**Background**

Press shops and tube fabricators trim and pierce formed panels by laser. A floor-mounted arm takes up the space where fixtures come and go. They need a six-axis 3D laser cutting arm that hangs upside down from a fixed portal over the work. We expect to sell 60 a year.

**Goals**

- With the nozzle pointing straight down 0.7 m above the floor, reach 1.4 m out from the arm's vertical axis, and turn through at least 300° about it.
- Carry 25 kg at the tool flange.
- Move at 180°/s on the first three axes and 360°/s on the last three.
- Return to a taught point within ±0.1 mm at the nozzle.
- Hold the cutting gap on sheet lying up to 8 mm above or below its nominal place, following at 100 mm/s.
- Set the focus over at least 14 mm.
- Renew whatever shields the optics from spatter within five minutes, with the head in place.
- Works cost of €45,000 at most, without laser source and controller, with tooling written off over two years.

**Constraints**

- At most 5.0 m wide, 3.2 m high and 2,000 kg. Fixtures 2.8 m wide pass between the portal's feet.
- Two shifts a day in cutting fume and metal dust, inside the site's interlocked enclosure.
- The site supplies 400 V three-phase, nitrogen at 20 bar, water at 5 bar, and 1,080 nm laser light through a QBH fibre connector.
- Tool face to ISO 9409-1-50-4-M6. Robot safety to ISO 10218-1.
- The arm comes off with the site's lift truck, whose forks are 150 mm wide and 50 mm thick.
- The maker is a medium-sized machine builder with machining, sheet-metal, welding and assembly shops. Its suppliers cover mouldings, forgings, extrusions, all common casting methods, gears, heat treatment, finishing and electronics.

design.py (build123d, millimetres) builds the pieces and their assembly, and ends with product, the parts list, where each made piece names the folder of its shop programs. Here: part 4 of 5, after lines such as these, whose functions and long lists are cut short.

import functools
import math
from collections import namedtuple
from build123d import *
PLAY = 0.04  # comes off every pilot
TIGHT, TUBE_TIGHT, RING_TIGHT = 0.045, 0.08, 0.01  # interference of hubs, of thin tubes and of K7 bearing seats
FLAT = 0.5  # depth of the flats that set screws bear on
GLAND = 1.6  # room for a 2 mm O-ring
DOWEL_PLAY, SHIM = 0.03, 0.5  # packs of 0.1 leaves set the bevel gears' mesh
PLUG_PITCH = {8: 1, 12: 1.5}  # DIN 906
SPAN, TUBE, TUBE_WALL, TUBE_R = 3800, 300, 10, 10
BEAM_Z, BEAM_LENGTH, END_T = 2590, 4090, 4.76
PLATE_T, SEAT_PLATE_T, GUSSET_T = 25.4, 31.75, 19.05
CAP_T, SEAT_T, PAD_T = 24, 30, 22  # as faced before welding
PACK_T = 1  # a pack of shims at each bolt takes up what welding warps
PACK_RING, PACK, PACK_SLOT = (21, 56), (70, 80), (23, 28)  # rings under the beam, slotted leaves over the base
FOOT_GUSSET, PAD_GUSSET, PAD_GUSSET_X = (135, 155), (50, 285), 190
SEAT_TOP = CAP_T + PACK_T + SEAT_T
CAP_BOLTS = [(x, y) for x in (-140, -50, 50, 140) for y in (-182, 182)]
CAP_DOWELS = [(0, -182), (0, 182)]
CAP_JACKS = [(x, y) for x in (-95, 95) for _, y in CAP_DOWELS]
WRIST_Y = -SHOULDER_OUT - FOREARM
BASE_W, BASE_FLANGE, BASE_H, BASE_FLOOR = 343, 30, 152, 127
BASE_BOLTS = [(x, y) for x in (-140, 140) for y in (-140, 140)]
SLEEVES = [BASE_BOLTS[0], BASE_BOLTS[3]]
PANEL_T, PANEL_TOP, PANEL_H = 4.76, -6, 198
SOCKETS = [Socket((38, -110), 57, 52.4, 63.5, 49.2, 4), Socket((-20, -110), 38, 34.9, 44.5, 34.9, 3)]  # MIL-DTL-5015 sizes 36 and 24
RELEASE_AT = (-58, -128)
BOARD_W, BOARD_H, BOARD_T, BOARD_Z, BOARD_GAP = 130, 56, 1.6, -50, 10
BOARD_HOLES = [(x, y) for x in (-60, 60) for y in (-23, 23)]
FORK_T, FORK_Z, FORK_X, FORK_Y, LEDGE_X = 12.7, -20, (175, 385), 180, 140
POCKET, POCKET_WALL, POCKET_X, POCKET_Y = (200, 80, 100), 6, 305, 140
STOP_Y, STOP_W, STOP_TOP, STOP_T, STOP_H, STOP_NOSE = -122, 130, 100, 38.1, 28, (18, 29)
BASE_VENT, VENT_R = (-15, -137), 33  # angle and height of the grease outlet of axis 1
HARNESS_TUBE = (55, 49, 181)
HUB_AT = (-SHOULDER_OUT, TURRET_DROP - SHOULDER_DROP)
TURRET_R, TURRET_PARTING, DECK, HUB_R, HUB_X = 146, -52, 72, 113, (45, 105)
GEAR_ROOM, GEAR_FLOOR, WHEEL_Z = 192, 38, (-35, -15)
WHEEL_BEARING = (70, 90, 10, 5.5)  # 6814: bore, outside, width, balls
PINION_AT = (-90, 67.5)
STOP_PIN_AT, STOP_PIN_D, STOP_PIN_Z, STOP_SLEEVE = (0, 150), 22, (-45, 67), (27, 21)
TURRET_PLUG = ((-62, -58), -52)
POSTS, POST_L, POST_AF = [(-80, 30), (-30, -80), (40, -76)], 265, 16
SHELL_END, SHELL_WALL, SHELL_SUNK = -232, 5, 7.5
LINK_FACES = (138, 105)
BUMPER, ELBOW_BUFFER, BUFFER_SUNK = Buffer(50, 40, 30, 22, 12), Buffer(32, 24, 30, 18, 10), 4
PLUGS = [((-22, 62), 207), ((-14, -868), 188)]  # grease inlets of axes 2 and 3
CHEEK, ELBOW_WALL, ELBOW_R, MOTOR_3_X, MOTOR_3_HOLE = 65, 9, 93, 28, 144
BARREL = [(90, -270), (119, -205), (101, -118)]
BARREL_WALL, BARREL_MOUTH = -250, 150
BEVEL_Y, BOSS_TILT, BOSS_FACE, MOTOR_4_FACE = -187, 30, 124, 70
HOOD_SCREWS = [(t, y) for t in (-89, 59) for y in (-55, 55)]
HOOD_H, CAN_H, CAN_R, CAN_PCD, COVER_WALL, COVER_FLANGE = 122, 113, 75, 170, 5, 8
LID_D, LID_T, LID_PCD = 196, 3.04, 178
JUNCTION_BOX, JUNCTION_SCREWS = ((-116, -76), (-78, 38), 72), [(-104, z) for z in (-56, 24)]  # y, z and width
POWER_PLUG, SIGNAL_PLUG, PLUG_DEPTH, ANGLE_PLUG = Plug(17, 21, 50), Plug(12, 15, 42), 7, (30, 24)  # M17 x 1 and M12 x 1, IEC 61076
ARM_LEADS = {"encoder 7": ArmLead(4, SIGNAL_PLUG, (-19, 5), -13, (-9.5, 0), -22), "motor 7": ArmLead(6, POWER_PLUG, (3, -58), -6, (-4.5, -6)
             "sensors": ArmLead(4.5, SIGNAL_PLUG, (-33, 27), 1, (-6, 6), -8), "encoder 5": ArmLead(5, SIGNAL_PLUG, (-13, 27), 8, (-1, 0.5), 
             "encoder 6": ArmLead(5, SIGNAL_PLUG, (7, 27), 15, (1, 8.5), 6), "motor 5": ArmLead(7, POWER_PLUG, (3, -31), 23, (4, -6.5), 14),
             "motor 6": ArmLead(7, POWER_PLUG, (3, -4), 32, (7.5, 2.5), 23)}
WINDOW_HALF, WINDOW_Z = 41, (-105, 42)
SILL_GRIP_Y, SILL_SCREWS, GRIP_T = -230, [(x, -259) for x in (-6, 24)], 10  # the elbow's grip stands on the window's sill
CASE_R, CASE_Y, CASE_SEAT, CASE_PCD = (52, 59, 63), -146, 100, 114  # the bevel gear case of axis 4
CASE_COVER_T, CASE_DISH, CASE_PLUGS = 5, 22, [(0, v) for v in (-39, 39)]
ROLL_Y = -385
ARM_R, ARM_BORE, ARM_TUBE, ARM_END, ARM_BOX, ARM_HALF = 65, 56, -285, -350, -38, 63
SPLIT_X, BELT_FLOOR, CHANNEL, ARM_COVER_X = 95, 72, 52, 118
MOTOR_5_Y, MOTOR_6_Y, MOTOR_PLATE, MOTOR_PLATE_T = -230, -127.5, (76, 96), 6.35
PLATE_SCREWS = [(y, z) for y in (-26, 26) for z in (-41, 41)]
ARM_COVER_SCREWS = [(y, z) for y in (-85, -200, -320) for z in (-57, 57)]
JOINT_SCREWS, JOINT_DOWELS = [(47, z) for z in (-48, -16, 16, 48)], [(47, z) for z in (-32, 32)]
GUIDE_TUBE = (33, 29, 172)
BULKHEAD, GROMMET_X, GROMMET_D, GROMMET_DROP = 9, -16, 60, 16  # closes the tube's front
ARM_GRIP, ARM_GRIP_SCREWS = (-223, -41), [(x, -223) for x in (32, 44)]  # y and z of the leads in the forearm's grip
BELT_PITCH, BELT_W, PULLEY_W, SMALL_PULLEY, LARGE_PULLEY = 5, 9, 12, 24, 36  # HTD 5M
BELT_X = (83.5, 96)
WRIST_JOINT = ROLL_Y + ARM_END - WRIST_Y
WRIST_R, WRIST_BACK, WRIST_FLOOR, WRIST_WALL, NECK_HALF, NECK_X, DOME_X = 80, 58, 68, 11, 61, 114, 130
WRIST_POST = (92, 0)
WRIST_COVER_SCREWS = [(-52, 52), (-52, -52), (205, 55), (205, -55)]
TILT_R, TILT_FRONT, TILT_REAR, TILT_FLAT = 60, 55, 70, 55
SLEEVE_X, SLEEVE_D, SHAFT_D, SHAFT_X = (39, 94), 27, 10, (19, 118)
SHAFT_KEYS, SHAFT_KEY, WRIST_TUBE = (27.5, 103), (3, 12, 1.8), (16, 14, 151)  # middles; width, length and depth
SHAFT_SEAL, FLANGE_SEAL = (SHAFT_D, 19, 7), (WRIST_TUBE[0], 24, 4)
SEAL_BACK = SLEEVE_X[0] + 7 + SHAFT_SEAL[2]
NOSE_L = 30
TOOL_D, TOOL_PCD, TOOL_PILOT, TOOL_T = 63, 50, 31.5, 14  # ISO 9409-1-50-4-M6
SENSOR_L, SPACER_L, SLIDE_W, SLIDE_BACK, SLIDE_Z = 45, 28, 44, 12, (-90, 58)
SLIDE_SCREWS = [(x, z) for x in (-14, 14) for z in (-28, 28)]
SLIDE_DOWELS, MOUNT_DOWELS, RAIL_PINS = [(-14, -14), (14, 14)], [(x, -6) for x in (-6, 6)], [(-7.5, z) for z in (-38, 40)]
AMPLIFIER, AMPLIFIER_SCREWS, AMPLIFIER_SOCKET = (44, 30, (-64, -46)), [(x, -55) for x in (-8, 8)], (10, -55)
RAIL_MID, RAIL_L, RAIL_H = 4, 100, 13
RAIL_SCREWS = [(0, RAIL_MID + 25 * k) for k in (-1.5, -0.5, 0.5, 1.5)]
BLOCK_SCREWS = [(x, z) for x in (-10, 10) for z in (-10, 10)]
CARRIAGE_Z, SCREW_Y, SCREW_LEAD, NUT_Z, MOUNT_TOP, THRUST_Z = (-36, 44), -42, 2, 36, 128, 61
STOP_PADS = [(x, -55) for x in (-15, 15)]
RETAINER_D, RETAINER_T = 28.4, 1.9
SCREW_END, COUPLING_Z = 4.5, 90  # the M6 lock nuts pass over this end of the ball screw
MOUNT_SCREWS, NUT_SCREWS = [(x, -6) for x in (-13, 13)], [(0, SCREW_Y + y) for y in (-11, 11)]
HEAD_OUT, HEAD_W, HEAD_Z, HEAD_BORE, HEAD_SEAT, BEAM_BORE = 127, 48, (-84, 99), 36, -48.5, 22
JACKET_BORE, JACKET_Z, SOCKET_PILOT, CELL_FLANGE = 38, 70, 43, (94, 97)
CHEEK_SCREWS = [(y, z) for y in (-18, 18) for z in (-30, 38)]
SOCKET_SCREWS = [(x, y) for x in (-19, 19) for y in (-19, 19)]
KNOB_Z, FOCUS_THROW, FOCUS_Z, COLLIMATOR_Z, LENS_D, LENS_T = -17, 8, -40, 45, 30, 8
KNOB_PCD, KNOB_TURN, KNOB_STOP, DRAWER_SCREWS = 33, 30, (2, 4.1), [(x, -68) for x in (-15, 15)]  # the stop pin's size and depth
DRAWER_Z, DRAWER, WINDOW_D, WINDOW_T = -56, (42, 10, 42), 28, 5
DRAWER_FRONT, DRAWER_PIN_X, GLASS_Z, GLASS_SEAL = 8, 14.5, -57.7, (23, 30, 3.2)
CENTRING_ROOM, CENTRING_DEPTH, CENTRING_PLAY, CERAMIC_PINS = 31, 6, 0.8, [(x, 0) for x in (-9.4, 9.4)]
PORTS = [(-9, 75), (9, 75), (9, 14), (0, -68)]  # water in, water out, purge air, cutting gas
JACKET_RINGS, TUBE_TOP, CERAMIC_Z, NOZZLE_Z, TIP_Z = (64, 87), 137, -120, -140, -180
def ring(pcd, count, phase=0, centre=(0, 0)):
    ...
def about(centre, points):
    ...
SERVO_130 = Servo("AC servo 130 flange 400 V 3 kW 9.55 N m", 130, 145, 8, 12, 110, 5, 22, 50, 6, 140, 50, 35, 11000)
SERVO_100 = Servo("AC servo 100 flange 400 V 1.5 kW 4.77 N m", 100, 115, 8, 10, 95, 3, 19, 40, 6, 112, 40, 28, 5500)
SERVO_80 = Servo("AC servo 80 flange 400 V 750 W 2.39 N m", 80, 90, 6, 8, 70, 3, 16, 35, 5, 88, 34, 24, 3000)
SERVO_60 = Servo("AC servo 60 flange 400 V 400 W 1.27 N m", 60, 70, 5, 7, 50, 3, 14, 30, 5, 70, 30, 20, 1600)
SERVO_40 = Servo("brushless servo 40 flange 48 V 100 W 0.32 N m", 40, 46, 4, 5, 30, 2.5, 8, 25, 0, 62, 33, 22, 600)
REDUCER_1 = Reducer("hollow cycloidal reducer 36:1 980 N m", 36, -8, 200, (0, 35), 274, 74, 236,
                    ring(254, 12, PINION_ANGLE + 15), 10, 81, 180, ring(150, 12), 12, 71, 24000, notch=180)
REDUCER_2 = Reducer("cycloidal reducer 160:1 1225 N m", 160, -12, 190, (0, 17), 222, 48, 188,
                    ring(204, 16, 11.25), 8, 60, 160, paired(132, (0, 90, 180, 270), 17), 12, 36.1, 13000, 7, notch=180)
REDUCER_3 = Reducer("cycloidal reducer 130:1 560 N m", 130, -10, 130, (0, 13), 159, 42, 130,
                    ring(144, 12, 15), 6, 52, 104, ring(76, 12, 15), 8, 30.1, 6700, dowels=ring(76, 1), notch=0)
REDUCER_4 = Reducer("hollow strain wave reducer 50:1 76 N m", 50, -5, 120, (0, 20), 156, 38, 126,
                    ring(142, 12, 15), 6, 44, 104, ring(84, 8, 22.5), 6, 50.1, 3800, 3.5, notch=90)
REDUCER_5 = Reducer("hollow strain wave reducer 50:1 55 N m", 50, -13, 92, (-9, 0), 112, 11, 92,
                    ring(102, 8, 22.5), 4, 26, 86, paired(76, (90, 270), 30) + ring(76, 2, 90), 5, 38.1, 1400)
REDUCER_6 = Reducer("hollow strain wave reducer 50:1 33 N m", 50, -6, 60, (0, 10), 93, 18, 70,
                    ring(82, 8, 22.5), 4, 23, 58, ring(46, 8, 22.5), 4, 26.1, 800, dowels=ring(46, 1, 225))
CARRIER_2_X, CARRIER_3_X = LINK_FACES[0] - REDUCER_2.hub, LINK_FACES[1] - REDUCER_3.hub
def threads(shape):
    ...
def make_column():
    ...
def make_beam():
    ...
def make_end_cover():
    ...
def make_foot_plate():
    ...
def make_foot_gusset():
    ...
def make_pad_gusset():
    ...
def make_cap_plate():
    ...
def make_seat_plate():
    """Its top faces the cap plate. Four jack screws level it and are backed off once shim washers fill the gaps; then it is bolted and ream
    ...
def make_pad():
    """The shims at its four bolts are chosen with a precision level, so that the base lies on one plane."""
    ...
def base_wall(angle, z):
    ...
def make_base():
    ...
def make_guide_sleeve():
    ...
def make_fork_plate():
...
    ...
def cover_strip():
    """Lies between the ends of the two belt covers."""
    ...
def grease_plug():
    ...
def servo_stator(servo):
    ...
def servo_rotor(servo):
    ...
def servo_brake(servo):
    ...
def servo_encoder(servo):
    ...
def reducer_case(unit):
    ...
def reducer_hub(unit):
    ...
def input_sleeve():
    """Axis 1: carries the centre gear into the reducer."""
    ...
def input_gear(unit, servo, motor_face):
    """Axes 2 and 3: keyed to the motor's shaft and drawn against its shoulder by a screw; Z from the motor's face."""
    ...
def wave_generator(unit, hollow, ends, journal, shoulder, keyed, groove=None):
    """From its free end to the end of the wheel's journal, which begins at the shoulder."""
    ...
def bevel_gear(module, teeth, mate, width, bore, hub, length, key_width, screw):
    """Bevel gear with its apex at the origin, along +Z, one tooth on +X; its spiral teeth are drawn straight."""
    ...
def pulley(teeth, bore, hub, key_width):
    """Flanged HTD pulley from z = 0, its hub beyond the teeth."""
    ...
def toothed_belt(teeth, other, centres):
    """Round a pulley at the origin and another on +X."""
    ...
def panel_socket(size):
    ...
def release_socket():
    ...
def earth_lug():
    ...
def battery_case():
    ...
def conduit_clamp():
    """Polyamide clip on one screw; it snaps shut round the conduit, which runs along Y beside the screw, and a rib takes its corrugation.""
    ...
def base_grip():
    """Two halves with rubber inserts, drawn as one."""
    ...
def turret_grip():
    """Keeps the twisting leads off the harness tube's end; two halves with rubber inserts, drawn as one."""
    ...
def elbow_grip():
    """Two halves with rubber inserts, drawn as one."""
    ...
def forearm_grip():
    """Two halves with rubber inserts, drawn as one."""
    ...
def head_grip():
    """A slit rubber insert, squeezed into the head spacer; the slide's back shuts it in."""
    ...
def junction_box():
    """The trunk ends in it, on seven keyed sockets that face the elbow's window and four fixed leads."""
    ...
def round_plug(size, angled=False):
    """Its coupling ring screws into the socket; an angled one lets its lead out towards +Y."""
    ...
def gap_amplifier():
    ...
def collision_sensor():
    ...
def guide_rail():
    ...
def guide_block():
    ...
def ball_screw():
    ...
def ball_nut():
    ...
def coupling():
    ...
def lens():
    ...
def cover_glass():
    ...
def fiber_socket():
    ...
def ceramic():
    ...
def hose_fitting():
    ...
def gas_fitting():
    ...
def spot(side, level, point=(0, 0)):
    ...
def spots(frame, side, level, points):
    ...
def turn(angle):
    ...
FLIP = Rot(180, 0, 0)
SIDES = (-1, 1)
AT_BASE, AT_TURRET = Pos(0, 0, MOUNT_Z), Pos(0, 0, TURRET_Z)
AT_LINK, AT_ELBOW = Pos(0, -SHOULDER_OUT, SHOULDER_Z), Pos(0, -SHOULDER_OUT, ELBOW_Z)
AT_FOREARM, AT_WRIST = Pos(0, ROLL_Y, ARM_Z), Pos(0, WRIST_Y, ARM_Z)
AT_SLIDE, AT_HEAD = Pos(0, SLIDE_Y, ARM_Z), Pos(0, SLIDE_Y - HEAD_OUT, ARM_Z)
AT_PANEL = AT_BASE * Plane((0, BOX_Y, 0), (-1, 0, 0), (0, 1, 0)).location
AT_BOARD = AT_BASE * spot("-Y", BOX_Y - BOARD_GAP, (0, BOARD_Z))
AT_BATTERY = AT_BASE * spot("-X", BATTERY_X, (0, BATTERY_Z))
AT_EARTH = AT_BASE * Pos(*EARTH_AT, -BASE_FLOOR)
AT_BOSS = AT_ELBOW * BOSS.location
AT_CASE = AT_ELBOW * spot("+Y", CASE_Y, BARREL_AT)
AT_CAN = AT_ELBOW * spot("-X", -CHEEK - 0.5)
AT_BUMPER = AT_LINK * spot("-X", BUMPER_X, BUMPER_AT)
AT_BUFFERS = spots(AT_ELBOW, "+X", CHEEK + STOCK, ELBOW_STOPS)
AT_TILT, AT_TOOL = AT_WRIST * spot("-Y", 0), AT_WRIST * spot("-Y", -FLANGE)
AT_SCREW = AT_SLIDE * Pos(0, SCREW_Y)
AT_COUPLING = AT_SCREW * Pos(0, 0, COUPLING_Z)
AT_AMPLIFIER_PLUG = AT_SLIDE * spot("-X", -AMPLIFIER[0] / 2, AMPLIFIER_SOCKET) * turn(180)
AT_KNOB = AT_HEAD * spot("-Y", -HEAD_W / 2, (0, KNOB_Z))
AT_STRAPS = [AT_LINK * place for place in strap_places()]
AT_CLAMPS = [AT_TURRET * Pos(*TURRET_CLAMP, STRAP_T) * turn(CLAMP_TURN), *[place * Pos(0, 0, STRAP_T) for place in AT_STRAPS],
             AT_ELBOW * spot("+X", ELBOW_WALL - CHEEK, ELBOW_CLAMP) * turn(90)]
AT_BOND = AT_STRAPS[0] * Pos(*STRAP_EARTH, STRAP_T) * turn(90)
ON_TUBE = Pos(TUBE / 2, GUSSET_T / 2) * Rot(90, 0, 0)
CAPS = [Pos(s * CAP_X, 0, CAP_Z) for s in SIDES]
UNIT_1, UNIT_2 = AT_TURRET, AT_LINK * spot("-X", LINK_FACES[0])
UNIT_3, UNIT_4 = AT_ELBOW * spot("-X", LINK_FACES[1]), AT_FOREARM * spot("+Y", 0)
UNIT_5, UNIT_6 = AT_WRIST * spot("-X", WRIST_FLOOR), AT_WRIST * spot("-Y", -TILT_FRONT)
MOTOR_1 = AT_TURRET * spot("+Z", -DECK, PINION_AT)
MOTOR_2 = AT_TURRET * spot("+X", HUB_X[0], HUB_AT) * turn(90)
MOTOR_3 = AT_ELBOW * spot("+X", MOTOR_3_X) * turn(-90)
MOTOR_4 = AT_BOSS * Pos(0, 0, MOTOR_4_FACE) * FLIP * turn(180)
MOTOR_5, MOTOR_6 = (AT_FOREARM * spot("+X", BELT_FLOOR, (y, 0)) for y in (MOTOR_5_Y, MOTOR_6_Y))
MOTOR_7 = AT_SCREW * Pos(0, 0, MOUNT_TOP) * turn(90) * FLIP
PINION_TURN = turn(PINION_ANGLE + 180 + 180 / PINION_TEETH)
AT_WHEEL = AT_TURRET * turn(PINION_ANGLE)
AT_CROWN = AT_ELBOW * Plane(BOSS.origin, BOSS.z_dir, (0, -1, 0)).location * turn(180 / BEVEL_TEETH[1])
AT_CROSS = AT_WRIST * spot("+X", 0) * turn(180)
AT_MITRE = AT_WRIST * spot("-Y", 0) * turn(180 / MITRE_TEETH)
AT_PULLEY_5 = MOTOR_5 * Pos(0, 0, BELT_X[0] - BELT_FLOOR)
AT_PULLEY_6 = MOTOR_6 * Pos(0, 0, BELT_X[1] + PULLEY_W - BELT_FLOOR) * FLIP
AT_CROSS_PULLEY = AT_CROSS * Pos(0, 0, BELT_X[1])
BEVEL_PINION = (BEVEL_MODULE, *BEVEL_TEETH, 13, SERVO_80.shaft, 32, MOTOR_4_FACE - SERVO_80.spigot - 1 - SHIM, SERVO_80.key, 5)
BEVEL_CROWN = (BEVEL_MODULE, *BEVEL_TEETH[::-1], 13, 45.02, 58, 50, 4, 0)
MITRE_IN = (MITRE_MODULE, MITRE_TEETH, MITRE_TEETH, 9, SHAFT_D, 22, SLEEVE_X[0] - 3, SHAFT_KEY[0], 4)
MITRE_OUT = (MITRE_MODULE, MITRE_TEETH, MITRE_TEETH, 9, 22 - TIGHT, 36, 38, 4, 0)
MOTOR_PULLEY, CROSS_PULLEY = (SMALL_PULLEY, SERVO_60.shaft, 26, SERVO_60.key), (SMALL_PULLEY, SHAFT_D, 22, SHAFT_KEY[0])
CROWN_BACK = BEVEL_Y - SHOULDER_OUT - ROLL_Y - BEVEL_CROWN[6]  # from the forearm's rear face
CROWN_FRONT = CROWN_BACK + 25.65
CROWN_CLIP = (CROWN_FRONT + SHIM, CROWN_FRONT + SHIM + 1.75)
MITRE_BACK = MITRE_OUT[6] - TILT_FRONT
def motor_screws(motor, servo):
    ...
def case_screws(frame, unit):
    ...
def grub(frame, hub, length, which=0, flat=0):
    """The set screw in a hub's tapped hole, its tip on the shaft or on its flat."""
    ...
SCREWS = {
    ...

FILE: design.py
    "Hub screw 3": (8, 25, spots(AT_ELBOW, "-X", MOTOR_3_X + 12, REDUCER_3.taps)),
    "Draw screw 3": (6, 45, spots(MOTOR_3, "+Z", LINK_FACES[1] - MOTOR_3_X - 2.5, [(0, 0)])),
    "Motor screw 3": (8, 25, motor_screws(MOTOR_3, SERVO_100)),
    "Buffer screw": (10, 40, [place * Pos(0, 0, ELBOW_BUFFER.height - ELBOW_BUFFER.screw - 1) for place in AT_BUFFERS]),
    "Junction screw": (4, 16, spots(AT_ELBOW, "-X", -CHEEK, JUNCTION_SCREWS)),
    "Elbow grip screw": (4, 12, spots(AT_ELBOW, "+Z", WINDOW_Z[0] + GRIP_T / 2, SILL_SCREWS)),
    "Forearm grip screw": (4, 20, spots(AT_FOREARM, "-Z", -ARM_HALF, ARM_GRIP_SCREWS)),
    "Can screw": (5, 16, spots(AT_CAN, "+Z", COVER_FLANGE + 1, CAN_SCREWS)),
    "Case screw 4": (6, 30, case_screws(UNIT_4, REDUCER_4)),
    "Hub screw 4": (6, 25, spots(AT_ELBOW, "+Y", BARREL_WALL, about(BARREL_AT, REDUCER_4.taps))),
    "Motor screw 4": (6, 20, motor_screws(MOTOR_4, SERVO_80)),
    "Hood screw": (5, 16, spots(AT_BOSS, "+Z", BOSS_FACE + COVER_FLANGE + 1, HOOD_SCREWS)),
    "Gear cover screw": (4, 14, spots(AT_CASE, "+Z", CASE_COVER_T, CASE_SCREWS)),
    "Lid screw": (5, 10, spots(AT_ELBOW, "+Y", BARREL[2][1] + LID_T, ring(LID_PCD, 6, 0, BARREL_AT))),
    "Joint screw": (8, 30, spots(AT_WRIST, "-Y", WRIST_JOINT - 15, JOINT_SCREWS)),
    "Case screw 5": (4, 18, spots(UNIT_5, "-Z", REDUCER_5.flange[0], REDUCER_5.holes)),
    "Hub screw 5": (5, 60, spots(UNIT_5, "+Z", REDUCER_5.hub + 50, REDUCER_5.taps)),
    "Motor screw 5": (5, 12, motor_screws(MOTOR_5, SERVO_60)),
    "Motor screw 6": (5, 12, motor_screws(MOTOR_6, SERVO_60)),
    "Motor plate screw": (5, 16, [p for motor in (MOTOR_5, MOTOR_6) for p in spots(motor, "+Z", MOTOR_PLATE_T, PLATE_SCREWS)]),
    "Forearm cover screw": (4, 20, spots(AT_FOREARM, "+X", SPLIT_X + 11, ARM_COVER_SCREWS)),
    "Wrist cover screw": (4, 20, spots(AT_WRIST, "+X", SPLIT_X + 11, [*WRIST_COVER_SCREWS, WRIST_POST])),
    "Case screw 6": (4, 30, spots(UNIT_6, "+Z", NOSE_L - 8, REDUCER_6.holes)),
    "Hub screw 6": (4, 14, spots(AT_TOOL, "+Z", -5, REDUCER_6.taps)),
    "Sensor screw": (6, 20, spots(AT_TOOL, "+Z", 10, ring(TOOL_PCD, 4))),
    "Slide screw": (5, 45, spots(AT_SLIDE, "-Y", 5.5 - SLIDE_BACK, SLIDE_SCREWS)),
    "Amplifier screw": (3, 12, spots(AT_SLIDE, "+Y", 6, AMPLIFIER_SCREWS)),
    "Rail screw": (3, 12, spots(AT_SLIDE, "-Y", -SLIDE_BACK - 3.5, RAIL_SCREWS)),
    "Carriage screw": (3, 12, spots(AT_SLIDE, "-Y", -SLIDE_BACK - RAIL_H - 9, BLOCK_SCREWS)),
    "Nut screw": (3, 10, spots(AT_SLIDE, "+Z", NUT_Z + 4, NUT_SCREWS)),
    "Mount screw": (4, 20, spots(AT_SLIDE, "+Z", SLIDE_Z[1] + 12, MOUNT_SCREWS)),
    "Retainer screw": (3, 8, spots(AT_SCREW, "+Z", THRUST_Z + 10 + RETAINER_T, RETAINER_SCREWS)),
    "Motor screw 7": (4, 12, motor_screws(MOTOR_7, SERVO_40)),
    "Cheek screw": (4, 12, spots(AT_HEAD, "-X", -HEAD_W / 2 - 6, CHEEK_SCREWS)),
    "Tube screw": (3, 10, spots(AT_HEAD, "+Z", HEAD_Z[1] + 5, SOCKET_SCREWS)),
    "Knob plate screw": (3, 10, spots(AT_KNOB, "+Z", 6, KNOB_SCREWS)),
    "Drawer screw": (3, 12, spots(AT_HEAD, "-Y", -HEAD_W / 2 - DRAWER_FRONT, DRAWER_SCREWS)),
    "Holder screw": (3, 10, spots(AT_HEAD, "-Z", HEAD_Z[0] - 4.5, HOLDER_SCREWS)),
}


def screws(name):
    d, length, places = SCREWS[name]
    return [place * cap_screw(d, length) for place in places]


def sockets(size):
    return spots(AT_ELBOW, "-Y", JUNCTION_BOX[0][0], [run.socket for run in ARM_LEADS.values() if run.plug is size])


def case_ring(frame, unit):
    return frame * Pos(0, 0, unit.rear / 2) * o_ring(unit.rear_d - 3.5, 2)


if __name__ == "__main__":
    INPUTS = {1: input_sleeve(), 2: input_gear(REDUCER_2, SERVO_130, LINK_FACES[0] - HUB_X[0]),
              3: input_gear(REDUCER_3, SERVO_100, LINK_FACES[1] - MOTOR_3_X),
              4: wave_generator(REDUCER_4, 36, (-1, CROWN_CLIP[1] + 3.5), 45, CROWN_BACK - SHIM, (76, 92), CROWN_CLIP),
              5: wave_generator(REDUCER_5, 29, (20, WRIST_FLOOR - BELT_X[0] - PULLEY_W), 35, WRIST_FLOOR - BELT_X[0], (-26, -17)),
              6: wave_generator(REDUCER_6, 18, (21, -36), 22, MITRE_BACK + SHIM, (-30, -19))}
    AT_INPUT_4 = AT_CROWN * Pos(0, 0, CROWN_BACK + BEVEL_CROWN[6]) * FLIP
    assembly = Compound(children=[
        *[Pos(s * SPAN / 2) * make_foot_plate() for s in SIDES],  # Foot plate
        *[Pos(s * SPAN / 2, 0, PLATE_T) * make_column() for s in SIDES],  # Column
        *[Pos(s * SPAN / 2, 0, PLATE_T) * turn(90 * k) * ON_TUBE * make_foot_gusset() for s in SIDES for k in range(4)],  # Foot gusset
        *[cap * make_cap_plate() for cap in CAPS],  # Cap plate
        *[place * bush(*PACK_RING, PACK_T) for cap in CAPS for place in spots(cap, "+Z", CAP_T, CAP_BOLTS)],  # Seat shim
        *[cap * Pos(0, 0, SEAT_TOP) * FLIP * make_seat_plate() for cap in CAPS],  # Seat plate
        *[place * set_screw(12, 30) for cap in CAPS for place in spots(cap, "+Z", SEAT_TOP - PACK_T / 2, CAP_JACKS)],  # Jack screw
        *[cap * Pos(*p, SEAT_TOP - 50) * dowel(16, 50) for cap in CAPS for p in CAP_DOWELS],  # Beam dowel
        *screws("Beam bolt"),  # Beam bolt
        Pos(0, 0, BEAM_Z + TUBE / 2) * make_beam(),  # Beam-1
        *[turn(a) * spot("+X", BEAM_LENGTH / 2, (0, BEAM_Z + TUBE / 2)) * make_end_cover() for a in (180, 0)],  # End cover
        Pos(0, 0, BEAM_Z) * turn(90) * FLIP * make_pad(),  # Pad-1
        *[Pos(s * PAD_GUSSET_X, 0, BEAM_Z) * turn(a) * ON_TUBE * make_pad_gusset() for a in (-90, 90) for s in SIDES],  # Pad gusset

        AT_BASE * make_base(),  # Base-1
        *[AT_BASE * Pos(x, y) * turn(0 if y > 0 else 180) * levelling_shim() for x, y in BASE_BOLTS],  # Base shim
        *[AT_BASE * Pos(*p, -12) * make_guide_sleeve() for p in SLEEVES],  # Guide sleeve
        *[place * bush(17, 30, 3) for place in spots(AT_BASE, "-Z", -BASE_FLANGE, BASE_BOLTS)],  # Base washer
        *screws("Base bolt"),  # Base bolt
        *[AT_BASE * turn(a) * Pos(0, 0, FORK_Z) * make_fork_plate() for a in (0, 180)],  # Fork plate
        *[AT_BASE * turn(a) * Pos(POCKET_X, s * POCKET_Y, FORK_Z - POCKET[2] / 2) * make_fork_pocket() for a in (0, 180) for s in SIDES],  # Fork pocket
        *screws("Fork screw"),  # Fork screw
        AT_BASE * spot("-Y", STOP_Y, (0, -BASE_H)) * make_stop_block(),  # Stop block-1
        *screws("Stop block screw"),  # Stop block screw
        AT_PANEL * make_connector_plate(),  # Connector plate-1
        *screws("Panel screw"),  # Panel screw
        AT_PANEL * Pos(*SOCKETS[0].at, PANEL_T) * panel_socket(SOCKETS[0]),  # Power socket-1
        AT_PANEL * Pos(*SOCKETS[1].at, PANEL_T) * panel_socket(SOCKETS[1]),  # Signal socket-1
        *screws("Power socket screw"),  # Power socket screw
        *screws("Signal socket screw"),  # Signal socket screw
        AT_EARTH * earth_lug(),  # Earth lug-1
        *screws("Earth screw"),  # Earth screw
        AT_PANEL * Pos(*RELEASE_AT, PANEL_T) * release_socket(),  # Brake release socket-1
        AT_PANEL * Pos(*RELEASE_AT, -6) * thin_nut(12, 18, 6),  # Socket nut-1
        *[AT_BOARD * Pos(*p, -BOARD_GAP) * spacer_post(5.5, BOARD_GAP, 3, 4.5, 6) for p in BOARD_HOLES],  # Board spacer
        AT_BOARD * make_encoder_board(),  # Encoder board-1
        *screws("Board screw"),  # Board screw
        AT_BATTERY * battery_case(),  # Battery case-1
        *screws("Battery screw"),  # Battery screw
        AT_BASE * Pos(0, 0, -BASE_FLOOR) * make_harness_tube(),  # Harness tube-1
        AT_BASE * base_grip(),  # Base grip-1
        *screws("Base grip screw"),  # Base grip screw
        AT_BASE * base_wall(*BASE_VENT).offset(-2).location * flush_plug(12),  # Base plug-1

        UNIT_1 * reducer_case(REDUCER_1),  # Reducer case 1-1
        UNIT_1 * reducer_hub(REDUCER_1),  # Reducer hub 1-1
        AT_WHEEL * INPUTS[1],  # Reducer input 1-1
        case_ring(UNIT_1, REDUCER_1),  # Case ring 1-1
        *screws("Case screw 1"),  # Case screw 1
        *screws("Hub screw 1"),  # Hub screw 1
        AT_WHEEL * make_centre_gear(),  # Centre gear-1
        *screws("Centre gear screw"),  # Centre gear screw
        AT_TURRET * Pos(0, 0, -GEAR_FLOOR - 10) * deep_groove_rings(*WHEEL_BEARING)[0],  # Gear bearing inner-1
        AT_TURRET * Pos(0, 0, -GEAR_FLOOR - 10) * deep_groove_rings(*WHEEL_BEARING)[1],  # Gear bearing outer-1
        AT_TURRET * Pos(0, 0, -GEAR_FLOOR - 19) * lip_seal(HARNESS_TUBE[0] - 0.2, 72, 7),  # Tube seal-1
        AT_TURRET * make_turret(),  # Turret-1
        AT_TURRET * Pos(*STOP_PIN_AT) * make_stop_pin(),  # Stop pin-1
        AT_TURRET * Pos(*STOP_PIN_AT, STOP_PIN_Z[1] - STOP_SLEEVE[1]) * bush(STOP_PIN_D - PLAY, *STOP_SLEEVE),  # Pin sleeve-1
        AT_TURRET * turret_grip(),  # Turret grip-1
        *screws("Turret grip screw"),  # Turret grip screw
        MOTOR_1 * servo_stator(SERVO_130),  # Stator 1-1
        MOTOR_1 * PINION_TURN * servo_rotor(SERVO_130),  # Rotor 1-1
        MOTOR_1 * servo_brake(SERVO_130),  # Brake 1-1
        MOTOR_1 * servo_encoder(SERVO_130),  # Encoder 1-1
        MOTOR_1 * Pos(0, 0, SERVO_130.spigot + GLAND / 2) * o_ring(106, 2),  # Motor ring-1
        AT_TURRET * spot("-Z", *TURRET_PLUG[::-1]) * grease_plug(),  # Turret plug-1
        *screws("Motor screw 1"),  # Motor screw 1
        AT_TURRET * Pos(*PINION_AT) * PINION_TURN * make_pinion(),  # Pinion-1
        grub(AT_TURRET * Pos(*PINION_AT) * PINION_TURN, make_pinion(), 6) * set_screw(5, 6),  # Pinion set screw-1
        AT_TURRET * make_conduit_bracket(),  # Conduit bracket-1
        *screws("Bracket screw"),  # Bracket screw
        *[place * conduit_clamp() for place in AT_CLAMPS],  # Conduit clamp
        *screws("Turret clamp screw"),  # Turret clamp screw

        UNIT_2 * reducer_case(REDUCER_2),  # Reducer case 2-1
        UNIT_2 * reducer_hub(REDUCER_2),  # Reducer hub 2-1
        MOTOR_2 * INPUTS[2],  # Reducer input 2-1
        case_ring(UNIT_2, REDUCER_2),  # Case ring 2-1
        *screws("Case screw 2"),  # Case screw 2
        *screws("Hub screw 2"),  # Hub screw 2
        AT_TURRET * spot("+X", CARRIER_2_X - 7, HUB_AT) * lip_seal(36, 50, 7),  # Input seal 2-1
        MOTOR_2 * servo_stator(SERVO_130),  # Stator 2-1
        MOTOR_2 * servo_rotor(SERVO_130),  # Rotor 2-1
        MOTOR_2 * servo_brake(SERVO_130),  # Brake 2-1
        MOTOR_2 * servo_encoder(SERVO_130),  # Encoder 2-1
        *screws("Draw screw 2"),  # Draw screw 2
        *screws("Motor screw 2"),  # Motor screw 2
        *[place * set_screw(10, 30) for place in spots(AT_TURRET, "-X", HUB_X[0] - 15, about(HUB_AT, POSTS))],  # Post stud
        *[place * make_cover_post() for place in spots(AT_TURRET, "-X", HUB_X[0], about(HUB_AT, POSTS))],  # Cover post
        AT_TURRET * make_shoulder_cover(),  # Shoulder cover-1
        *[place * bush(6.4, 12, 1.6) for place in spots(AT_TURRET, "-X", SHELL_END + SHELL_SUNK, about(HUB_AT, POSTS))],  # Cover washer
        *screws("Shoulder cover screw"),  # Shoulder cover screw

        AT_LINK * make_main_link(),  # Main link-1
        AT_BUMPER * make_bumper(),  # Bumper-1
        AT_BUMPER * buffer_sleeve(BUMPER),  # Bumper sleeve-1
        *screws("Bumper screw"),  # Bumper screw
        *[AT_LINK * spot("+X", x, p) * grease_plug() for p, x in PLUGS],  # Grease plug
        *[place * make_clamp_strap() for place in AT_STRAPS],  # Clamp strap
        *screws("Strap screw"),  # Strap screw
        *screws("Link clamp screw"),  # Link clamp screw
        *[AT_LINK * outlet.offset(-1).location * flush_plug(8) for outlet in link_outlets()],  # Link plug
        AT_BOND * earth_lug(),  # Earth lug-2
        *screws("Link earth screw"),  # Link earth screw

        UNIT_3 * reducer_case(REDUCER_3),  # Reducer case 3-1
        UNIT_3 * reducer_hub(REDUCER_3),  # Reducer hub 3-1
        MOTOR_3 * INPUTS[3],  # Reducer input 3-1
        case_ring(UNIT_3, REDUCER_3),  # Case ring 3-1
        *screws("Case screw 3"),  # Case screw 3
        *screws("Hub screw 3"),  # Hub screw 3
        AT_ELBOW * spot("+X", MOTOR_3_X + 12) * make_pressure_ring(),  # Pressure ring-1
        UNIT_3 * Pos(*REDUCER_3.dowels[0], REDUCER_3.hub - 8) * diamond_pin(6, 16),  # Hub dowel-1
        AT_ELBOW * spot("+X", CARRIER_3_X - 7) * lip_seal(30, 42, 7),  # Input seal 3-1
        AT_ELBOW * make_elbow_housing(),  # Elbow housing-1
        *screws("Elbow clamp screw"),  # Elbow clamp screw
        *[place * make_elbow_buffer() for place in AT_BUFFERS],  # Elbow buffer
        *[place * buffer_sleeve(ELBOW_BUFFER) for place in AT_BUFFERS],  # Buffer sleeve
        *screws("Buffer screw"),  # Buffer screw
        AT_ELBOW * junction_box(),  # Junction box-1
        *screws("Junction screw"),  # Junction screw
        *[place * round_plug(POWER_PLUG) for place in sockets(POWER_PLUG)],  # Power plug
        *[place * round_plug(SIGNAL_PLUG) for place in sockets(SIGNAL_PLUG)],  # Signal plug
        AT_ELBOW * elbow_grip(),  # Elbow grip-1
        *screws("Elbow grip screw"),  # Elbow grip screw
        MOTOR_3 * servo_stator(SERVO_100),  # Stator 3-1
        MOTOR_3 * servo_rotor(SERVO_100),  # Rotor 3-1
        MOTOR_3 * servo_brake(SERVO_100),  # Brake 3-1
        MOTOR_3 * servo_encoder(SERVO_100),  # Encoder 3-1
        *screws("Draw screw 3"),  # Draw screw 3
        *screws("Motor screw 3"),  # Motor screw 3
        AT_CAN * make_motor_can(),  # Motor can-1
        *screws("Can screw"),  # Can screw

        UNIT_4 * reducer_case(REDUCER_4),  # Reducer case 4-1
        UNIT_4 * reducer_hub(REDUCER_4),  # Reducer hub 4-1
        AT_INPUT_4 * INPUTS[4],  # Reducer input 4-1
        *[AT_INPUT_4 * Pos(0, 0, z) * shim_ring(45, 55, 4) for z in (CROWN_BACK - SHIM, CROWN_FRONT)],  # Crown shim
        AT_INPUT_4 * Pos(0, 0, CROWN_CLIP[0]) * circlip(42.5, 52, CROWN_CLIP[1] - CROWN_CLIP[0]),  # Crown clip-1
        *screws("Case screw 4"),  # Case screw 4
        *screws("Hub screw 4"),  # Hub screw 4
        AT_CROWN * bevel_gear(*BEVEL_CROWN),  # Crown wheel-1
        AT_BOSS * turn(-90) * bevel_gear(*BEVEL_PINION),  # Bevel pinion-1
        AT_BOSS * turn(-90) * Pos(0, 0, BEVEL_PINION[6]) * shim_ring(SERVO_80.shaft, 26, SERVO_80.key),  # Pinion shim-1
        grub(AT_BOSS * turn(-90), bevel_gear(*BEVEL_PINION), 6) * set_screw(5, 6),  # Bevel set screw-1
        MOTOR_4 * servo_stator(SERVO_80),  # Stator 4-1
        MOTOR_4 * turn(-90) * servo_rotor(SERVO_80),  # Rotor 4-1
        MOTOR_4 * servo_brake(SERVO_80),  # Brake 4-1
        MOTOR_4 * servo_encoder(SERVO_80),  # Encoder 4-1
        *screws("Motor screw 4"),  # Motor screw 4
        AT_BOSS * Pos(0, 0, BOSS_FACE) * make_motor_hood(),  # Motor hood-1
        *screws("Hood screw"),  # Hood screw
        AT_CASE * make_gear_cover(),  # Gear cover-1
        AT_CASE * Pos(0, 0, -2.85) * o_ring(CASE_SEAT - 3.5, 2),  # Gear cover ring-1
        AT_CASE * Pos(0, 0, 7 - CASE_DISH) * FLIP * lip_seal(GUIDE_TUBE[0] + 1, 45, 7),  # Gear cover seal-1
        AT_CASE * make_cover_bush(),  # Cover bush-1
        *[place * flush_plug(8) for place in spots(AT_CASE, "+Z", CASE_COVER_T, CASE_PLUGS)],  # Gear cover plug
        *screws("Gear cover screw"),  # Gear cover screw
        AT_ELBOW * spot("+Y", BARREL[2][1], BARREL_AT) * make_elbow_lid(),  # Elbow lid-1
        *screws("Lid screw"),  # Lid screw

        AT_FOREARM * make_forearm(),  # Forearm-1
        AT_FOREARM * spot("-Y", -22) * make_guide_tube(),  # Guide tube-1
        AT_FOREARM * spot("-Y", -22) * make_tube_bush(),  # Tube bush-1
        AT_FOREARM * forearm_grip(),  # Forearm grip-1
        *screws("Forearm grip screw"),  # Forearm grip screw
        AT_FOREARM * spot("-Y", ARM_TUBE + 1, (GROMMET_X, 0)) * grommet(),  # Forearm grommet-1
        *[motor * make_motor_plate() for motor in (MOTOR_5, MOTOR_6)],  # Motor plate
        *screws("Motor plate screw"),  # Motor plate screw

        MOTOR_5 * servo_stator(SERVO_60),  # Stator 5-1
        MOTOR_5 * servo_rotor(SERVO_60),  # Rotor 5-1
        MOTOR_5 * servo_brake(SERVO_60),  # Brake 5-1
        MOTOR_5 * servo_encoder(SERVO_60),  # Encoder 5-1
        *screws("Motor screw 5"),  # Motor screw 5
        MOTOR_6 * servo_stator(SERVO_60),  # Stator 6-1
        MOTOR_6 * servo_rotor(SERVO_60),  # Rotor 6-1
        MOTOR_6 * servo_brake(SERVO_60),  # Brake 6-1
        MOTOR_6 * servo_encoder(SERVO_60),  # Encoder 6-1
        *screws("Motor screw 6"),  # Motor screw 6
        *[place * pulley(*MOTOR_PULLEY) for place in (AT_PULLEY_5, AT_PULLEY_6)],  # Motor pulley
        *[grub(place, pulley(*MOTOR_PULLEY), 5) * set_screw(4, 5) for place in (AT_PULLEY_5, AT_PULLEY_6)],  # Hub set screw
        AT_WRIST * spot("+X", BELT_X[0]) * pulley(LARGE_PULLEY, 35 - TIGHT, 0, 4),  # Tilt pulley-1
        AT_WRIST * spot("+X", BELT_X[0] + 1.5) * toothed_belt(LARGE_PULLEY, SMALL_PULLEY, ROLL_Y + MOTOR_5_Y - WRIST_Y),  # Tilt belt-1
        AT_WRIST * spot("+X", BELT_X[1] + 1.5) * toothed_belt(SMALL_PULLEY, SMALL_PULLEY, ROLL_Y + MOTOR_6_Y - WRIST_Y),  # Flange belt-1
        AT_FOREARM * make_forearm_cover(),  # Forearm cover-1
        AT_FOREARM * Pos(0, ARM_END) * cover_strip(),  # Cover strip-1
        *screws("Forearm cover screw"),  # Forearm cover screw

        AT_WRIST * make_wrist_body(),  # Wrist body-1
        *[place * dowel(6, 20) for place in spots(AT_FOREARM, "-Y", ARM_END + 10, JOINT_DOWELS)],  # Joint dowel
        *screws("Joint screw"),  # Joint screw
        AT_WRIST * make_wrist_cover(),  # Wrist cover-1
        *screws("Wrist cover screw"),  # Wrist cover screw
        UNIT_5 * reducer_case(REDUCER_5),  # Reducer case 5-1
        UNIT_5 * reducer_hub(REDUCER_5),  # Reducer hub 5-1
        UNIT_5 * INPUTS[5],  # Reducer input 5-1
        *screws("Case screw 5"),  # Case screw 5
        *screws("Hub screw 5"),  # Hub screw 5
        AT_TILT * make_tilt_housing(),  # Tilt housing-1
        *[AT_TILT * port.offset(-0.5).location * flush_plug(8) for port in tilt_ports()],  # Tilt plug
        AT_WRIST * spot("-Y", TILT_REAR) * make_tail_plug(),  # Tail plug-1
        AT_WRIST * spot("-Y", TILT_REAR - 3) * make_wrist_tube(),  # Wrist tube-1
        AT_CROSS * make_bearing_sleeve(),  # Bearing sleeve-1
        AT_CROSS * make_cross_shaft(),  # Cross shaft-1
        *[place * parallel_key() for place in spots(AT_CROSS, "+X", SHAFT_D / 2 - SHAFT_KEY[2], [(0, z) for z in SHAFT_KEYS])],  # Shaft key
        *[AT_CROSS * Pos(0, 0, x) * inner_ring(SHAFT_D, 22, 6) for x in (SLEEVE_X[0], SLEEVE_X[1] - 6)],  # Shaft bearing inner
        *[AT_CROSS * Pos(0, 0, x) * outer_ring(SHAFT_D, 22, 6) for x in (SLEEVE_X[0], SLEEVE_X[1] - 6)],  # Shaft bearing outer
        AT_CROSS * Pos(0, 0, SEAL_BACK) * FLIP * lip_seal(*SHAFT_SEAL),  # Shaft seal-1
        AT_CROSS * Pos(0, 0, SLEEVE_X[1]) * bush(SHAFT_D + 0.1, 14, BELT_X[1] - SLEEVE_X[1]),  # Shaft spacer-1
        AT_CROSS_PULLEY * pulley(*CROSS_PULLEY),  # Cross pulley-1
        grub(AT_CROSS_PULLEY, pulley(*CROSS_PULLEY), 5) * set_screw(4, 5),  # Hub set screw-3
        AT_CROSS * bevel_gear(*MITRE_IN),  # Driving mitre-1
        grub(AT_CROSS, bevel_gear(*MITRE_IN), 5) * set_screw(4, 5),  # Hub set screw-4
        AT_MITRE * bevel_gear(*MITRE_OUT),  # Driven mitre-1
        AT_MITRE * Pos(0, 0, MITRE_OUT[6]) * shim_ring(22, 30, 4),  # Mitre shim-1
        UNIT_6 * reducer_case(REDUCER_6),  # Reducer case 6-1
        UNIT_6 * reducer_hub(REDUCER_6),  # Reducer hub 6-1
        AT_MITRE * Pos(0, 0, TILT_FRONT) * INPUTS[6],  # Reducer input 6-1
        UNIT_6 * make_nose_ring(),  # Nose ring-1
        *screws("Case screw 6"),  # Case screw 6
        AT_TOOL * Pos(0, 0, -TOOL_T) * make_tool_flange(),  # Tool flange-1
        AT_TOOL * Pos(0, 0, 6 - TOOL_T) * FLIP * lip_seal(*FLANGE_SEAL),  # Flange seal-1
        UNIT_6 * Pos(*REDUCER_6.dowels[0], REDUCER_6.hub - 8) * dowel(4, 16),  # Flange dowel-1
        *screws("Hub screw 6"),  # Hub screw 6

        AT_TOOL * Pos(*ring(TOOL_PCD, 1, 45)[0], -6) * dowel(6, 12),  # Tool dowel-1
        AT_TOOL * collision_sensor(),  # Collision sensor-1
        *screws("Sensor screw"),  # Sensor screw
        AT_TOOL * Pos(0, 0, SENSOR_L) * make_head_spacer(),  # Head spacer-1
        AT_TOOL * Pos(0, 0, SENSOR_L) * head_grip(),  # Head grip-1
        *[place * dowel(4, 40) for place in spots(AT_TOOL, "+Z", SENSOR_L - 6, SLIDE_DOWELS)],  # Spacer dowel
        AT_SLIDE * make_slide_frame(),  # Slide frame-1
        *[place * dowel(3, 8) for place in spots(AT_SLIDE, "-Y", 6 - SLIDE_BACK, RAIL_PINS)],  # Rail pin
        *[place * dowel(3, 10) for place in spots(AT_SLIDE, "+Z", SLIDE_Z[1] - 5, MOUNT_DOWELS)],  # Mount dowel
        AT_SLIDE * gap_amplifier(),  # Gap amplifier-1
        AT_AMPLIFIER_PLUG * round_plug(SIGNAL_PLUG, True),  # Amplifier plug-1
        *screws("Amplifier screw"),  # Amplifier screw
        *screws("Slide screw"),  # Slide screw
        AT_SLIDE * Pos(0, -SLIDE_BACK) * guide_rail(),  # Guide rail-1
        AT_SLIDE * Pos(0, -SLIDE_BACK) * guide_block(),  # Guide block-1
        *screws("Rail screw"),  # Rail screw
        AT_SLIDE * make_carriage(),  # Carriage-1
        *[place * stop_pad() for side, z in zip(("-Z", "+Z"), CARRIAGE_Z) for place in spots(AT_SLIDE, side, z, STOP_PADS)],  # Stop pad
        *screws("Carriage screw"),  # Carriage screw
        AT_SCREW * ball_screw(),  # Ball screw-1
        AT_SCREW * Pos(0, 0, NUT_Z) * ball_nut(),  # Ball nut-1
        *screws("Nut screw"),  # Nut screw
        AT_SLIDE * make_motor_mount(),  # Motor mount-1
        *screws("Mount screw"),  # Mount screw
        *[AT_SCREW * Pos(0, 0, THRUST_Z + z) * inner_ring(6, 15, 5) for z in (0, 5)],  # Screw bearing inner
        *[AT_SCREW * Pos(0, 0, THRUST_Z + z) * outer_ring(6, 15, 5) for z in (0, 5)],  # Screw bearing outer
        AT_SCREW * Pos(0, 0, THRUST_Z + 10) * make_bearing_retainer(),  # Bearing retainer-1
        *screws("Retainer screw"),  # Retainer screw
        *[AT_SCREW * Pos(0, 0, THRUST_Z + 10 + 3.2 * k) * thin_nut(6, 10, 3.2) for k in (0, 1)],  # Lock nut
        AT_COUPLING * coupling(),  # Coupling-1
        *[grub(AT_COUPLING, coupling(), 5, k, FLAT) * set_screw(3, 5) for k in (0, 1)],  # Coupling screw
        MOTOR_7 * servo_stator(SERVO_40),  # Stator 7-1
        MOTOR_7 * servo_rotor(SERVO_40),  # Rotor 7-1
        MOTOR_7 * servo_brake(SERVO_40),  # Brake 7-1
        MOTOR_7 * servo_encoder(SERVO_40),  # Encoder 7-1
        *screws("Motor screw 7"),  # Motor screw 7

        AT_HEAD * make_head_body(),  # Head body-1
        *screws("Cheek screw"),  # Cheek screw
        AT_HEAD * make_focus_cell(),  # Focus cell-1
        AT_HEAD * Pos(0, 0, FOCUS_Z + 7) * lens(),  # Focus lens-1
        AT_HEAD * make_collimator_cell(),  # Collimator cell-1
        AT_HEAD * Pos(0, 0, COLLIMATOR_Z + 7) * lens(),  # Collimator lens-1
        *[AT_HEAD * Pos(0, 0, z + 1) * make_lens_ring() for z in (FOCUS_Z, COLLIMATOR_Z)],  # Lens ring
        AT_HEAD * Pos(0, 0, JACKET_RINGS[0]) * o_ring(HEAD_BORE - 3.5, 2),  # Lower jacket ring-1
        AT_HEAD * Pos(0, 0, JACKET_RINGS[1]) * o_ring(JACKET_BORE - 3.5, 2),  # Upper jacket ring-1
        AT_HEAD * make_socket_tube(),  # Socket tube-1
        *screws("Tube screw"),  # Tube screw
        *[AT_HEAD * Pos(0, 0, z) * cover_glass() for z in (TUBE_TOP - 8 - WINDOW_T, GLASS_Z)],  # Cover glass
        AT_HEAD * Pos(0, 0, TUBE_TOP - 8 - WINDOW_T - GLAND / 2) * o_ring(24, 2),  # Socket ring-1
        AT_HEAD * Pos(0, 0, TUBE_TOP) * fiber_socket(),  # Fiber socket-1
        AT_KNOB * make_focus_knob(),  # Focus knob-1
        AT_KNOB * Pos(FOCUS_THROW, 0, -8.9) * dowel(3, 8),  # Focus pin-1
        AT_HEAD * spot("+X", -HEAD_W / 2, (KNOB_STOP[1] - HEAD_W / 2, KNOB_Z)) * dowel(KNOB_STOP[0], 16),  # Knob stop-1
        AT_KNOB * Pos(0, 0, 3.675) * o_ring(20, 1.5),  # Friction ring-1
        AT_KNOB * make_knob_plate(),  # Knob plate-1
        *screws("Knob plate screw"),  # Knob plate screw
        AT_HEAD * make_glass_drawer(),  # Glass drawer-1
        AT_HEAD * Pos(0, 0, GLASS_Z) * glass_seal(),  # Glass seal-1
        AT_HEAD * spot("-Y", HEAD_W / 2, (DRAWER_PIN_X, DRAWER_Z)) * dowel(3, 10),  # Drawer pin-1
        *screws("Drawer screw"),  # Drawer screw
        AT_HEAD * make_nozzle_holder(),  # Nozzle holder-1
        AT_HEAD * Pos(0, 0, HEAD_Z[0] + CENTRING_DEPTH - 0.575) * o_ring(24, 1.5),  # Holder ring-1
        *[place * bush(3.2, 7, 0.5) for place in spots(AT_HEAD, "-Z", HEAD_Z[0] - 4, HOLDER_SCREWS)],  # Holder washer
        *[AT_HEAD * place.offset(CENTRING_ROOM / 2 - CENTRING_PLAY + 10 - HEAD_W / 2).location * set_screw(3, 10) for place in CENTRING_SCREWS],  # Centring screw
        *[AT_HEAD * Pos(*p, CERAMIC_Z - 2.5) * dowel(2, 6) for p in CERAMIC_PINS],  # Ceramic pin
        *screws("Holder screw"),  # Holder screw
        AT_HEAD * Pos(0, 0, CERAMIC_Z + 0.6) * o_ring(12, 1.5),  # Ceramic ring-1
        AT_HEAD * ceramic(),  # Ceramic-1
        AT_HEAD * make_ring_nut(),  # Ring nut-1
        AT_HEAD * make_nozzle(),  # Nozzle-1
        *[place * hose_fitting() for place in spots(AT_HEAD, "+X", HEAD_W / 2, PORTS[:3])],  # Hose fitting
        AT_HEAD * spot("+X", HEAD_W / 2, PORTS[3]) * gas_fitting(),  # Gas fitting-1
    ])

    # ------------------------------------------------------------ product
    STEEL, ALLOY, CAST = "mild steel S235", "aluminium 6061-T6", "aluminium A356"
    GREY, BLACK, SILVER = "#dcdbd7 paint", "#2a2a2a paint", "aluminium"
    X, Y, Z = Vector(1, 0, 0), Vector(0, 1, 0), Vector(0, 0, 1)
    N = BOSS.z_dir
    COUNT = {"Foot plate": 2, "Column": 2, "Foot gusset": 8, "Beam dowel": 4, "End cover": 2, "Pad gusset": 4, "Guide sleeve": 2, "Base washer": 4,
             "Board spacer": 4, "Cover post": 3, "Grease plug": 2, "Clamp strap": 2, "Motor plate": 2, "Joint dowel": 2, "Link plug": 2,
             "Hose fitting": 3, "Post stud": 3, "Lock nut": 2, "Cover washer": 3, "Coupling screw": 2, "Elbow buffer": 2, "Buffer sleeve": 2,
             "Gear cover plug": 2, "Tilt plug": 2, "Shaft key": 2, "Spacer dowel": 2, "Rail pin": 2, "Mount dowel": 2, "Stop pad": 4, "Holder washer": 4,
             "Centring screw": 4, "Ceramic pin": 2, "Seat shim": 16, "Base shim": 4, "Jack screw": 8, "Crown shim": 2, "Power plug": 3, "Signal plug": 4,
             **{name: len(places) for name, (_, _, places) in SCREWS.items()}}

    def copies(names):
        """Every copy of each piece named, or the one copy that a name with its number means."""
        return [c for n in names.split(", ") for c in ([n] if "-" in n else [f"{n}-{k + 1}" for k in range(COUNT.get(n, 1))])]

    def made(name, material, finish):
        folder = name.lower().replace(" ", "_")
        return name, {"folder": folder, "material": material, "finish": finish, "threads": threads(globals()["make_" + folder]())}

    def bought(name, what, finish, material, grams, shape=None):
        return name, {"bought": what, "finish": finish, "material": material, "grams": grams, "threads": threads(shape)}

    def servo_parts(k, servo):
        what, black = f"{servo.name} with shaft seal, 24 V brake and absolute encoder, axis {k}", "black paint"
        return [bought(f"Stator {k}", what, black, "steel", 0.55 * servo.grams),
                bought(f"Rotor {k}", what, "steel", "steel", 0.25 * servo.grams, servo_rotor(servo)),
                bought(f"Brake {k}", what, black, "steel", 0.17 * servo.grams), bought(f"Encoder {k}", what, "black plastic", "PA6-GF30", 0.03 * servo.grams)]

    def reducer_parts(k, unit):
        what = f"{unit.name} with its output bearing, axis {k}"
        parts = [("case", BLACK, reducer_case(unit)), ("hub", "blackened steel", reducer_hub(unit)), ("input", "steel", INPUTS[k])]
        density = unit.grams / sum(shape.volume for _, _, shape in parts)
        return [bought(f"Reducer {name} {k}", what, finish, "steel", round(density * shape.volume), shape) for name, finish, shape in parts]

    SERVOS = dict(enumerate((SERVO_130, SERVO_130, SERVO_100, SERVO_80, SERVO_60, SERVO_60, SERVO_40), 1))
    REDUCERS = dict(enumerate((REDUCER_1, REDUCER_2, REDUCER_3, REDUCER_4, REDUCER_5, REDUCER_6), 1))
    pieces = dict([
        *[made(n, STEEL, GREY) for n in ("Foot plate", "Column", "Foot gusset", "Cap plate", "Seat plate", "Beam", "End cover", "Pad", "Pad gusset")],
        *[made(n, STEEL, BLACK) for n in ("Fork plate", "Fork pocket", "Connector plate", "Conduit bracket")],
        *[made(n, STEEL, "zinc steel") for n in ("Clamp strap", "Motor plate", "Bearing retainer", "Pressure ring")],
        *[made(n, "steel C45", "blackened steel") for n in ("Stop block", "Bumper", "Elbow buffer", "Guide sleeve")],
        *[made(n, "alloy steel 42CrMo4", "steel") for n in ("Pinion", "Centre gear", "Cross shaft", "Bearing sleeve", "Stop pin")],
        made("Base", "cast iron", BLACK), made("Turret", "ductile iron", GREY),
        *[made(n, CAST, GREY) for n in ("Shoulder cover", "Main link", "Elbow housing", "Motor can", "Forearm", "Forearm cover")],
        *[made(n, CAST, BLACK) for n in ("Motor hood", "Wrist body", "Wrist cover")],
        made("Elbow lid", STEEL, BLACK),
        *[made(n, ALLOY, BLACK) for n in ("Tilt housing", "Nose ring")], *[made(n, "PA6", "black plastic") for n in ("Tail plug", "Cover bush", "Tube bush")],
        *[made(n, ALLOY, SILVER) for n in ("Harness tube", "Guide tube", "Head spacer", "Slide frame", "Motor mount", "Carriage", "Head body",
                                           "Collimator cell", "Socket tube", "Knob plate", "Glass drawer", "Cover post", "Wrist tube", "Gear cover")],
        *[made(n, "brass C360", "brass") for n in ("Focus cell", "Lens ring")],
        *[made(n, "stainless steel 303", "stainless steel") for n in ("Tool flange", "Focus knob", "Nozzle holder", "Ring nut")],
        made("Nozzle", "copper", "chrome"),
        *[part for k, servo in SERVOS.items() for part in servo_parts(k, servo)],
        *[part for k, unit in REDUCERS.items() for part in reducer_parts(k, unit)],
        *[(name, {"bought": f"ISO4762 M{d}x{length}", "finish": "blackened steel"}) for name, (d, length, _) in SCREWS.items()],
        *[(name, {"bought": what}) for name, what in {
            "Beam dowel": "ISO2338 16x50", "Joint dowel": "ISO2338 6x20", "Tool dowel": "ISO2338 6x12", "Focus pin": "ISO2338 3x8",
            "Flange dowel": "ISO2338 4x16", "Spacer dowel": "ISO2338 4x40", "Rail pin": "ISO2338 3x8",
            "Mount dowel": "ISO2338 3x10", "Drawer pin": "ISO2338 3x10", "Knob stop": "ISO2338 2x16", "Ceramic pin": "ISO2338 2x6",
            "Cover washer": "ISO7089 M6", "Holder washer": "ISO7089 M3", "Centring screw": "ISO4026 M3x10", "Gear cover ring": "ORING 96.5x2",
            "Base washer": "ISO7089 M16", "Lock nut": "ISO4035 M6", "Socket nut": "ISO4035 M12",
            "Pinion set screw": "ISO4026 M5x6", "Bevel set screw": "ISO4026 M5x6",
            "Hub set screw": "ISO4026 M4x5", "Coupling screw": "ISO4026 M3x5",
            "Screw bearing inner": "BEARING 696", "Screw bearing outer": "BEARING 696", "Friction ring": "ORING 20x1.5",
            "Lower jacket ring": "ORING 32.5x2", "Upper jacket ring": "ORING 34.5x2",
            "Socket ring": "ORING 24x2", "Holder ring": "ORING 24x1.5", "Ceramic ring": "ORING 12x1.5",
            "Motor ring": "ORING 106x2", "Post stud": "ISO4026 M10x30", "Jack screw": "ISO4026 M12x30",
            **{f"Case ring {k}": f"ORING {REDUCERS[k].rear_d - 3.5}x2" for k in (1, 2, 3)}}.items()],
        *[bought(name, f"polyurethane buffer sleeve 95 Shore A, {size}", "black rubber", "TPU", grams)
          for name, size, grams in (("Pin sleeve", "22 x 27 x 21", 5), ("Bumper sleeve", "40 x 50 x 27", 23), ("Buffer sleeve", "24 x 32 x 27", 11))],
        bought("Hub dowel", "hardened diamond locating pin 6 x 16, shank m6", "steel", "steel", 3),
        bought("Stop pad", "self-adhesive polyurethane bumper 8 x 2", "black rubber", "TPU", 0.1),
        *[bought(f"{name} plug", f"hexagon socket pipe plug DIN 906 M{d} x {PLUG_PITCH[d]}", "blackened steel", "steel", grams, flush_plug(d))
          for name, d, grams in (("Base", 12, 8), ("Link", 8, 3), ("Gear cover", 8, 3), ("Tilt", 8, 3))],
        bought("Gear cover seal", "lip seal 34 x 45 x 7", "black rubber", "rubber NBR", 8),
        bought("Flange seal", "lip seal 16 x 24 x 4", "black rubber", "rubber NBR", 2),
        bought("Shaft seal", "lip seal 10 x 19 x 7", "black rubber", "rubber NBR", 2),
        *[bought(f"Shaft bearing {n}", "ball bearing 6900-2RS with contact seals, clearance C3, 10 x 22 x 6", "steel", "steel", grams)
          for n, grams in (("inner", 3), ("outer", 7))],
        bought("Seat shim", "shim washers 21 x 56, a pack of 0.05 to 3 as measured", "stainless steel", "stainless steel", 17),
        bought("Base shim", "slotted machinery shims 70 x 80, slot 23, a pack of 0.05 to 3 as measured", "stainless steel", "stainless steel", 33),
        bought("Glass seal", "spring-energised PTFE face seal 23 x 30 for cover glasses", "white plastic", "PTFE", 1.5),
        bought("Forearm grommet", "slit diaphragm grommet for a 60 hole and three leads", "black rubber", "silicone", 18),
        bought("Cover strip", "self-adhesive EPDM foam sealing strip, 5 thick", "black rubber", "foam", 1),
        bought("Crown shim", "five shim rings DIN 988 45 x 55 x 0.1, notched for the key", "steel", "steel", 3),
        bought("Pinion shim", "five shim rings 16 x 26 x 0.1, notched for the key", "steel", "steel", 1),
        bought("Mitre shim", "shim ring DIN 988 22 x 30 x 0.5, notched for the key", "steel", "steel", 1),
        ("Crown clip", {"bought": "circlip DIN 471 45 x 1.75", "finish": "blackened steel", "material": "spring steel", "grams": 8, "flexible": True}),
        bought("Shaft key", "parallel key DIN 6885 A 3 x 3 x 12", "steel", "steel", 1),
        bought("Base grip", "split strain relief block for six cables, on a foot", "black plastic", "PA6", 70),
        bought("Turret grip", "split strain relief plate for six cables, on a bracket", "black plastic", "PA6", 45),
        bought("Elbow grip", "split strain relief bar for seven cables, on a foot", SILVER, "aluminium", 45),
        bought("Forearm grip", "split strain relief bar for seven cables, with a tapped foot", SILVER, "aluminium", 28, forearm_grip()),
        bought("Head grip", "slit strain relief insert for three cables", "black rubber", "TPE", 4),
        bought("Junction box", "distribution box IP65, 500 V 16 A, with three M17 and four M12 keyed sockets and a screen between power and signals",
               "#8c8c8a plastic", "PA6-GF30 V0", 380, junction_box()),
        bought("Power plug", "keyed plug M17, 7 crimp contacts, 630 V 14 A", "nickel", "zinc", 50, round_plug(POWER_PLUG)),
        bought("Signal plug", "keyed, screened plug M12, 8 crimp contacts, 30 V 2 A", "nickel", "zinc", 22, round_plug(SIGNAL_PLUG)),
        bought("Amplifier plug", "keyed, screened angle plug M12, 8 poles, 30 V 2 A", "black plastic", "PA6", 18, round_plug(SIGNAL_PLUG, True)),
        bought("Gap amplifier", "capacitive gap preamplifier 24 V in a screened box, with an M12 socket and the collision switch's input", SILVER, "aluminium", 80,
               gap_amplifier()),
        *[bought(f"Gear bearing {n}", "ball bearing 6814, 70 x 90 x 10", "steel", "steel", 70) for n in ("inner", "outer")],
        bought("Tube seal", "lip seal 55 x 72 x 7", "black rubber", "rubber NBR", 20),
        bought("Input seal 2", "lip seal 36 x 50 x 7", "black rubber", "rubber NBR", 11),
        bought("Input seal 3", "lip seal 30 x 42 x 7", "black rubber", "rubber NBR", 8),
        ("Encoder board", {"folder": "encoder_board", "material": "FR4", "finish": "green plastic"}),
        bought("Power socket", "keyed flange socket, insert 36-7, 500 V, 7 poles of 23 A and 40 of 13 A", BLACK, "aluminium", 210),
        bought("Signal socket", "keyed flange socket, size 24, 24 poles, 50 V 5 A", BLACK, "aluminium", 90),
        bought("Earth lug", "angled, serrated ring terminal M6 for 4 mm2", "tin", "copper", 3),
        bought("Brake release socket", "capped panel socket, 8 poles, 24 V 6 A", BLACK, "brass", 70, release_socket()),
        bought("Battery case", "panel battery case with two 3 V lithium cells", "black plastic", "ABS", 110),
        bought("Board spacer", "hexagon spacer M3 x 10, male and female", "brass", "brass", 2, spacer_post(5.5, BOARD_GAP, 3, 4.5, 6)),
        bought("Shaft spacer", "spacer ring 10 x 14 x 2", "steel", "steel", 1),
        bought("Conduit clamp", "conduit clip with gripping rib, 24 mm", "black plastic", "PA6", 20),
        *[bought(f"{n} plug", "flanged screw plug M10 with bonded seal", "blackened steel", "steel", 20, grease_plug()) for n in ("Grease", "Turret")],
        bought("Bevel pinion", "hardened and lapped spiral bevel gear, module 2, 30 teeth", "steel", "steel", 280, bevel_gear(*BEVEL_PINION)),
        bought("Crown wheel", "hardened and lapped spiral bevel gear, module 2, 45 teeth", "steel", "steel", 460),
        bought("Driving mitre", "hardened and lapped spiral mitre gear, module 1.5, 32 teeth, bore 10", "steel", "steel", 110, bevel_gear(*MITRE_IN)),
        bought("Driven mitre", "hardened and lapped spiral mitre gear, module 1.5, 32 teeth, bore 22", "steel", "steel", 110),
        bought("Motor pulley", "toothed pulley HTD 24-5M-09, bore 14", SILVER, "aluminium", 40, pulley(*MOTOR_PULLEY)),
        bought("Cross pulley", "toothed pulley HTD 24-5M-09, bore 10", SILVER, "aluminium", 40, pulley(*CROSS_PULLEY)),
        bought("Tilt pulley", "toothed pulley HTD 36-5M-09, bore 35", SILVER, "aluminium", 45),
        bought("Tilt belt", "toothed belt HTD 850-5M-09", "black rubber", "rubber CR", 30),
        bought("Flange belt", "toothed belt HTD 1025-5M-09", "black rubber", "rubber CR", 36),
        bought("Collision sensor", "hollow resettable collision sensor with 24 V switch, ISO 9409-1-50 face with a dowel slot", SILVER, "aluminium", 600, collision_sensor()),
        bought("Guide rail", "linear guide MGN12H, rail 100", "steel", "steel", 65),
        bought("Guide block", "linear guide MGN12H, rail 100", "steel", "steel", 54, guide_block()),
        bought("Ball screw", "ball screw 8 x 2 with flange nut", "steel", "steel", 36, ball_screw()),
        bought("Ball nut", "ball screw 8 x 2 with flange nut", "steel", "steel", 38),
        bought("Coupling", f"disc coupling {SCREW_END} to 8", SILVER, "aluminium", 14, coupling()),
        bought("Focus lens", "fused silica doublet 30 mm, f 150, for 1080 nm", "clear", "glass", 14),
        bought("Collimator lens", "fused silica doublet 30 mm, f 100, for 1080 nm", "clear", "glass", 14),
        bought("Cover glass", "fused silica window 28 x 5", "clear", "glass", 7),
        bought("Fiber socket", "QBH fiber socket with dust cap", "stainless steel", "stainless steel", 320, fiber_socket()),
        bought("Ceramic", "ceramic nozzle insulator with gap sensor contact", "#c8c8c4 plastic", "ceramic", 15, ceramic()),
        bought("Hose fitting", "push-in fitting M5 with gasket, for 6 mm tube", "nickel", "brass", 7, hose_fitting()),
        bought("Gas fitting", "push-in fitting M10 with gasket, for 10 mm tube, 30 bar", "nickel", "brass", 22, gas_fitting()),
    ])

    def motor_case(k):
        return f"Stator {k}, Brake {k}, Encoder {k}, Motor screw {k}"
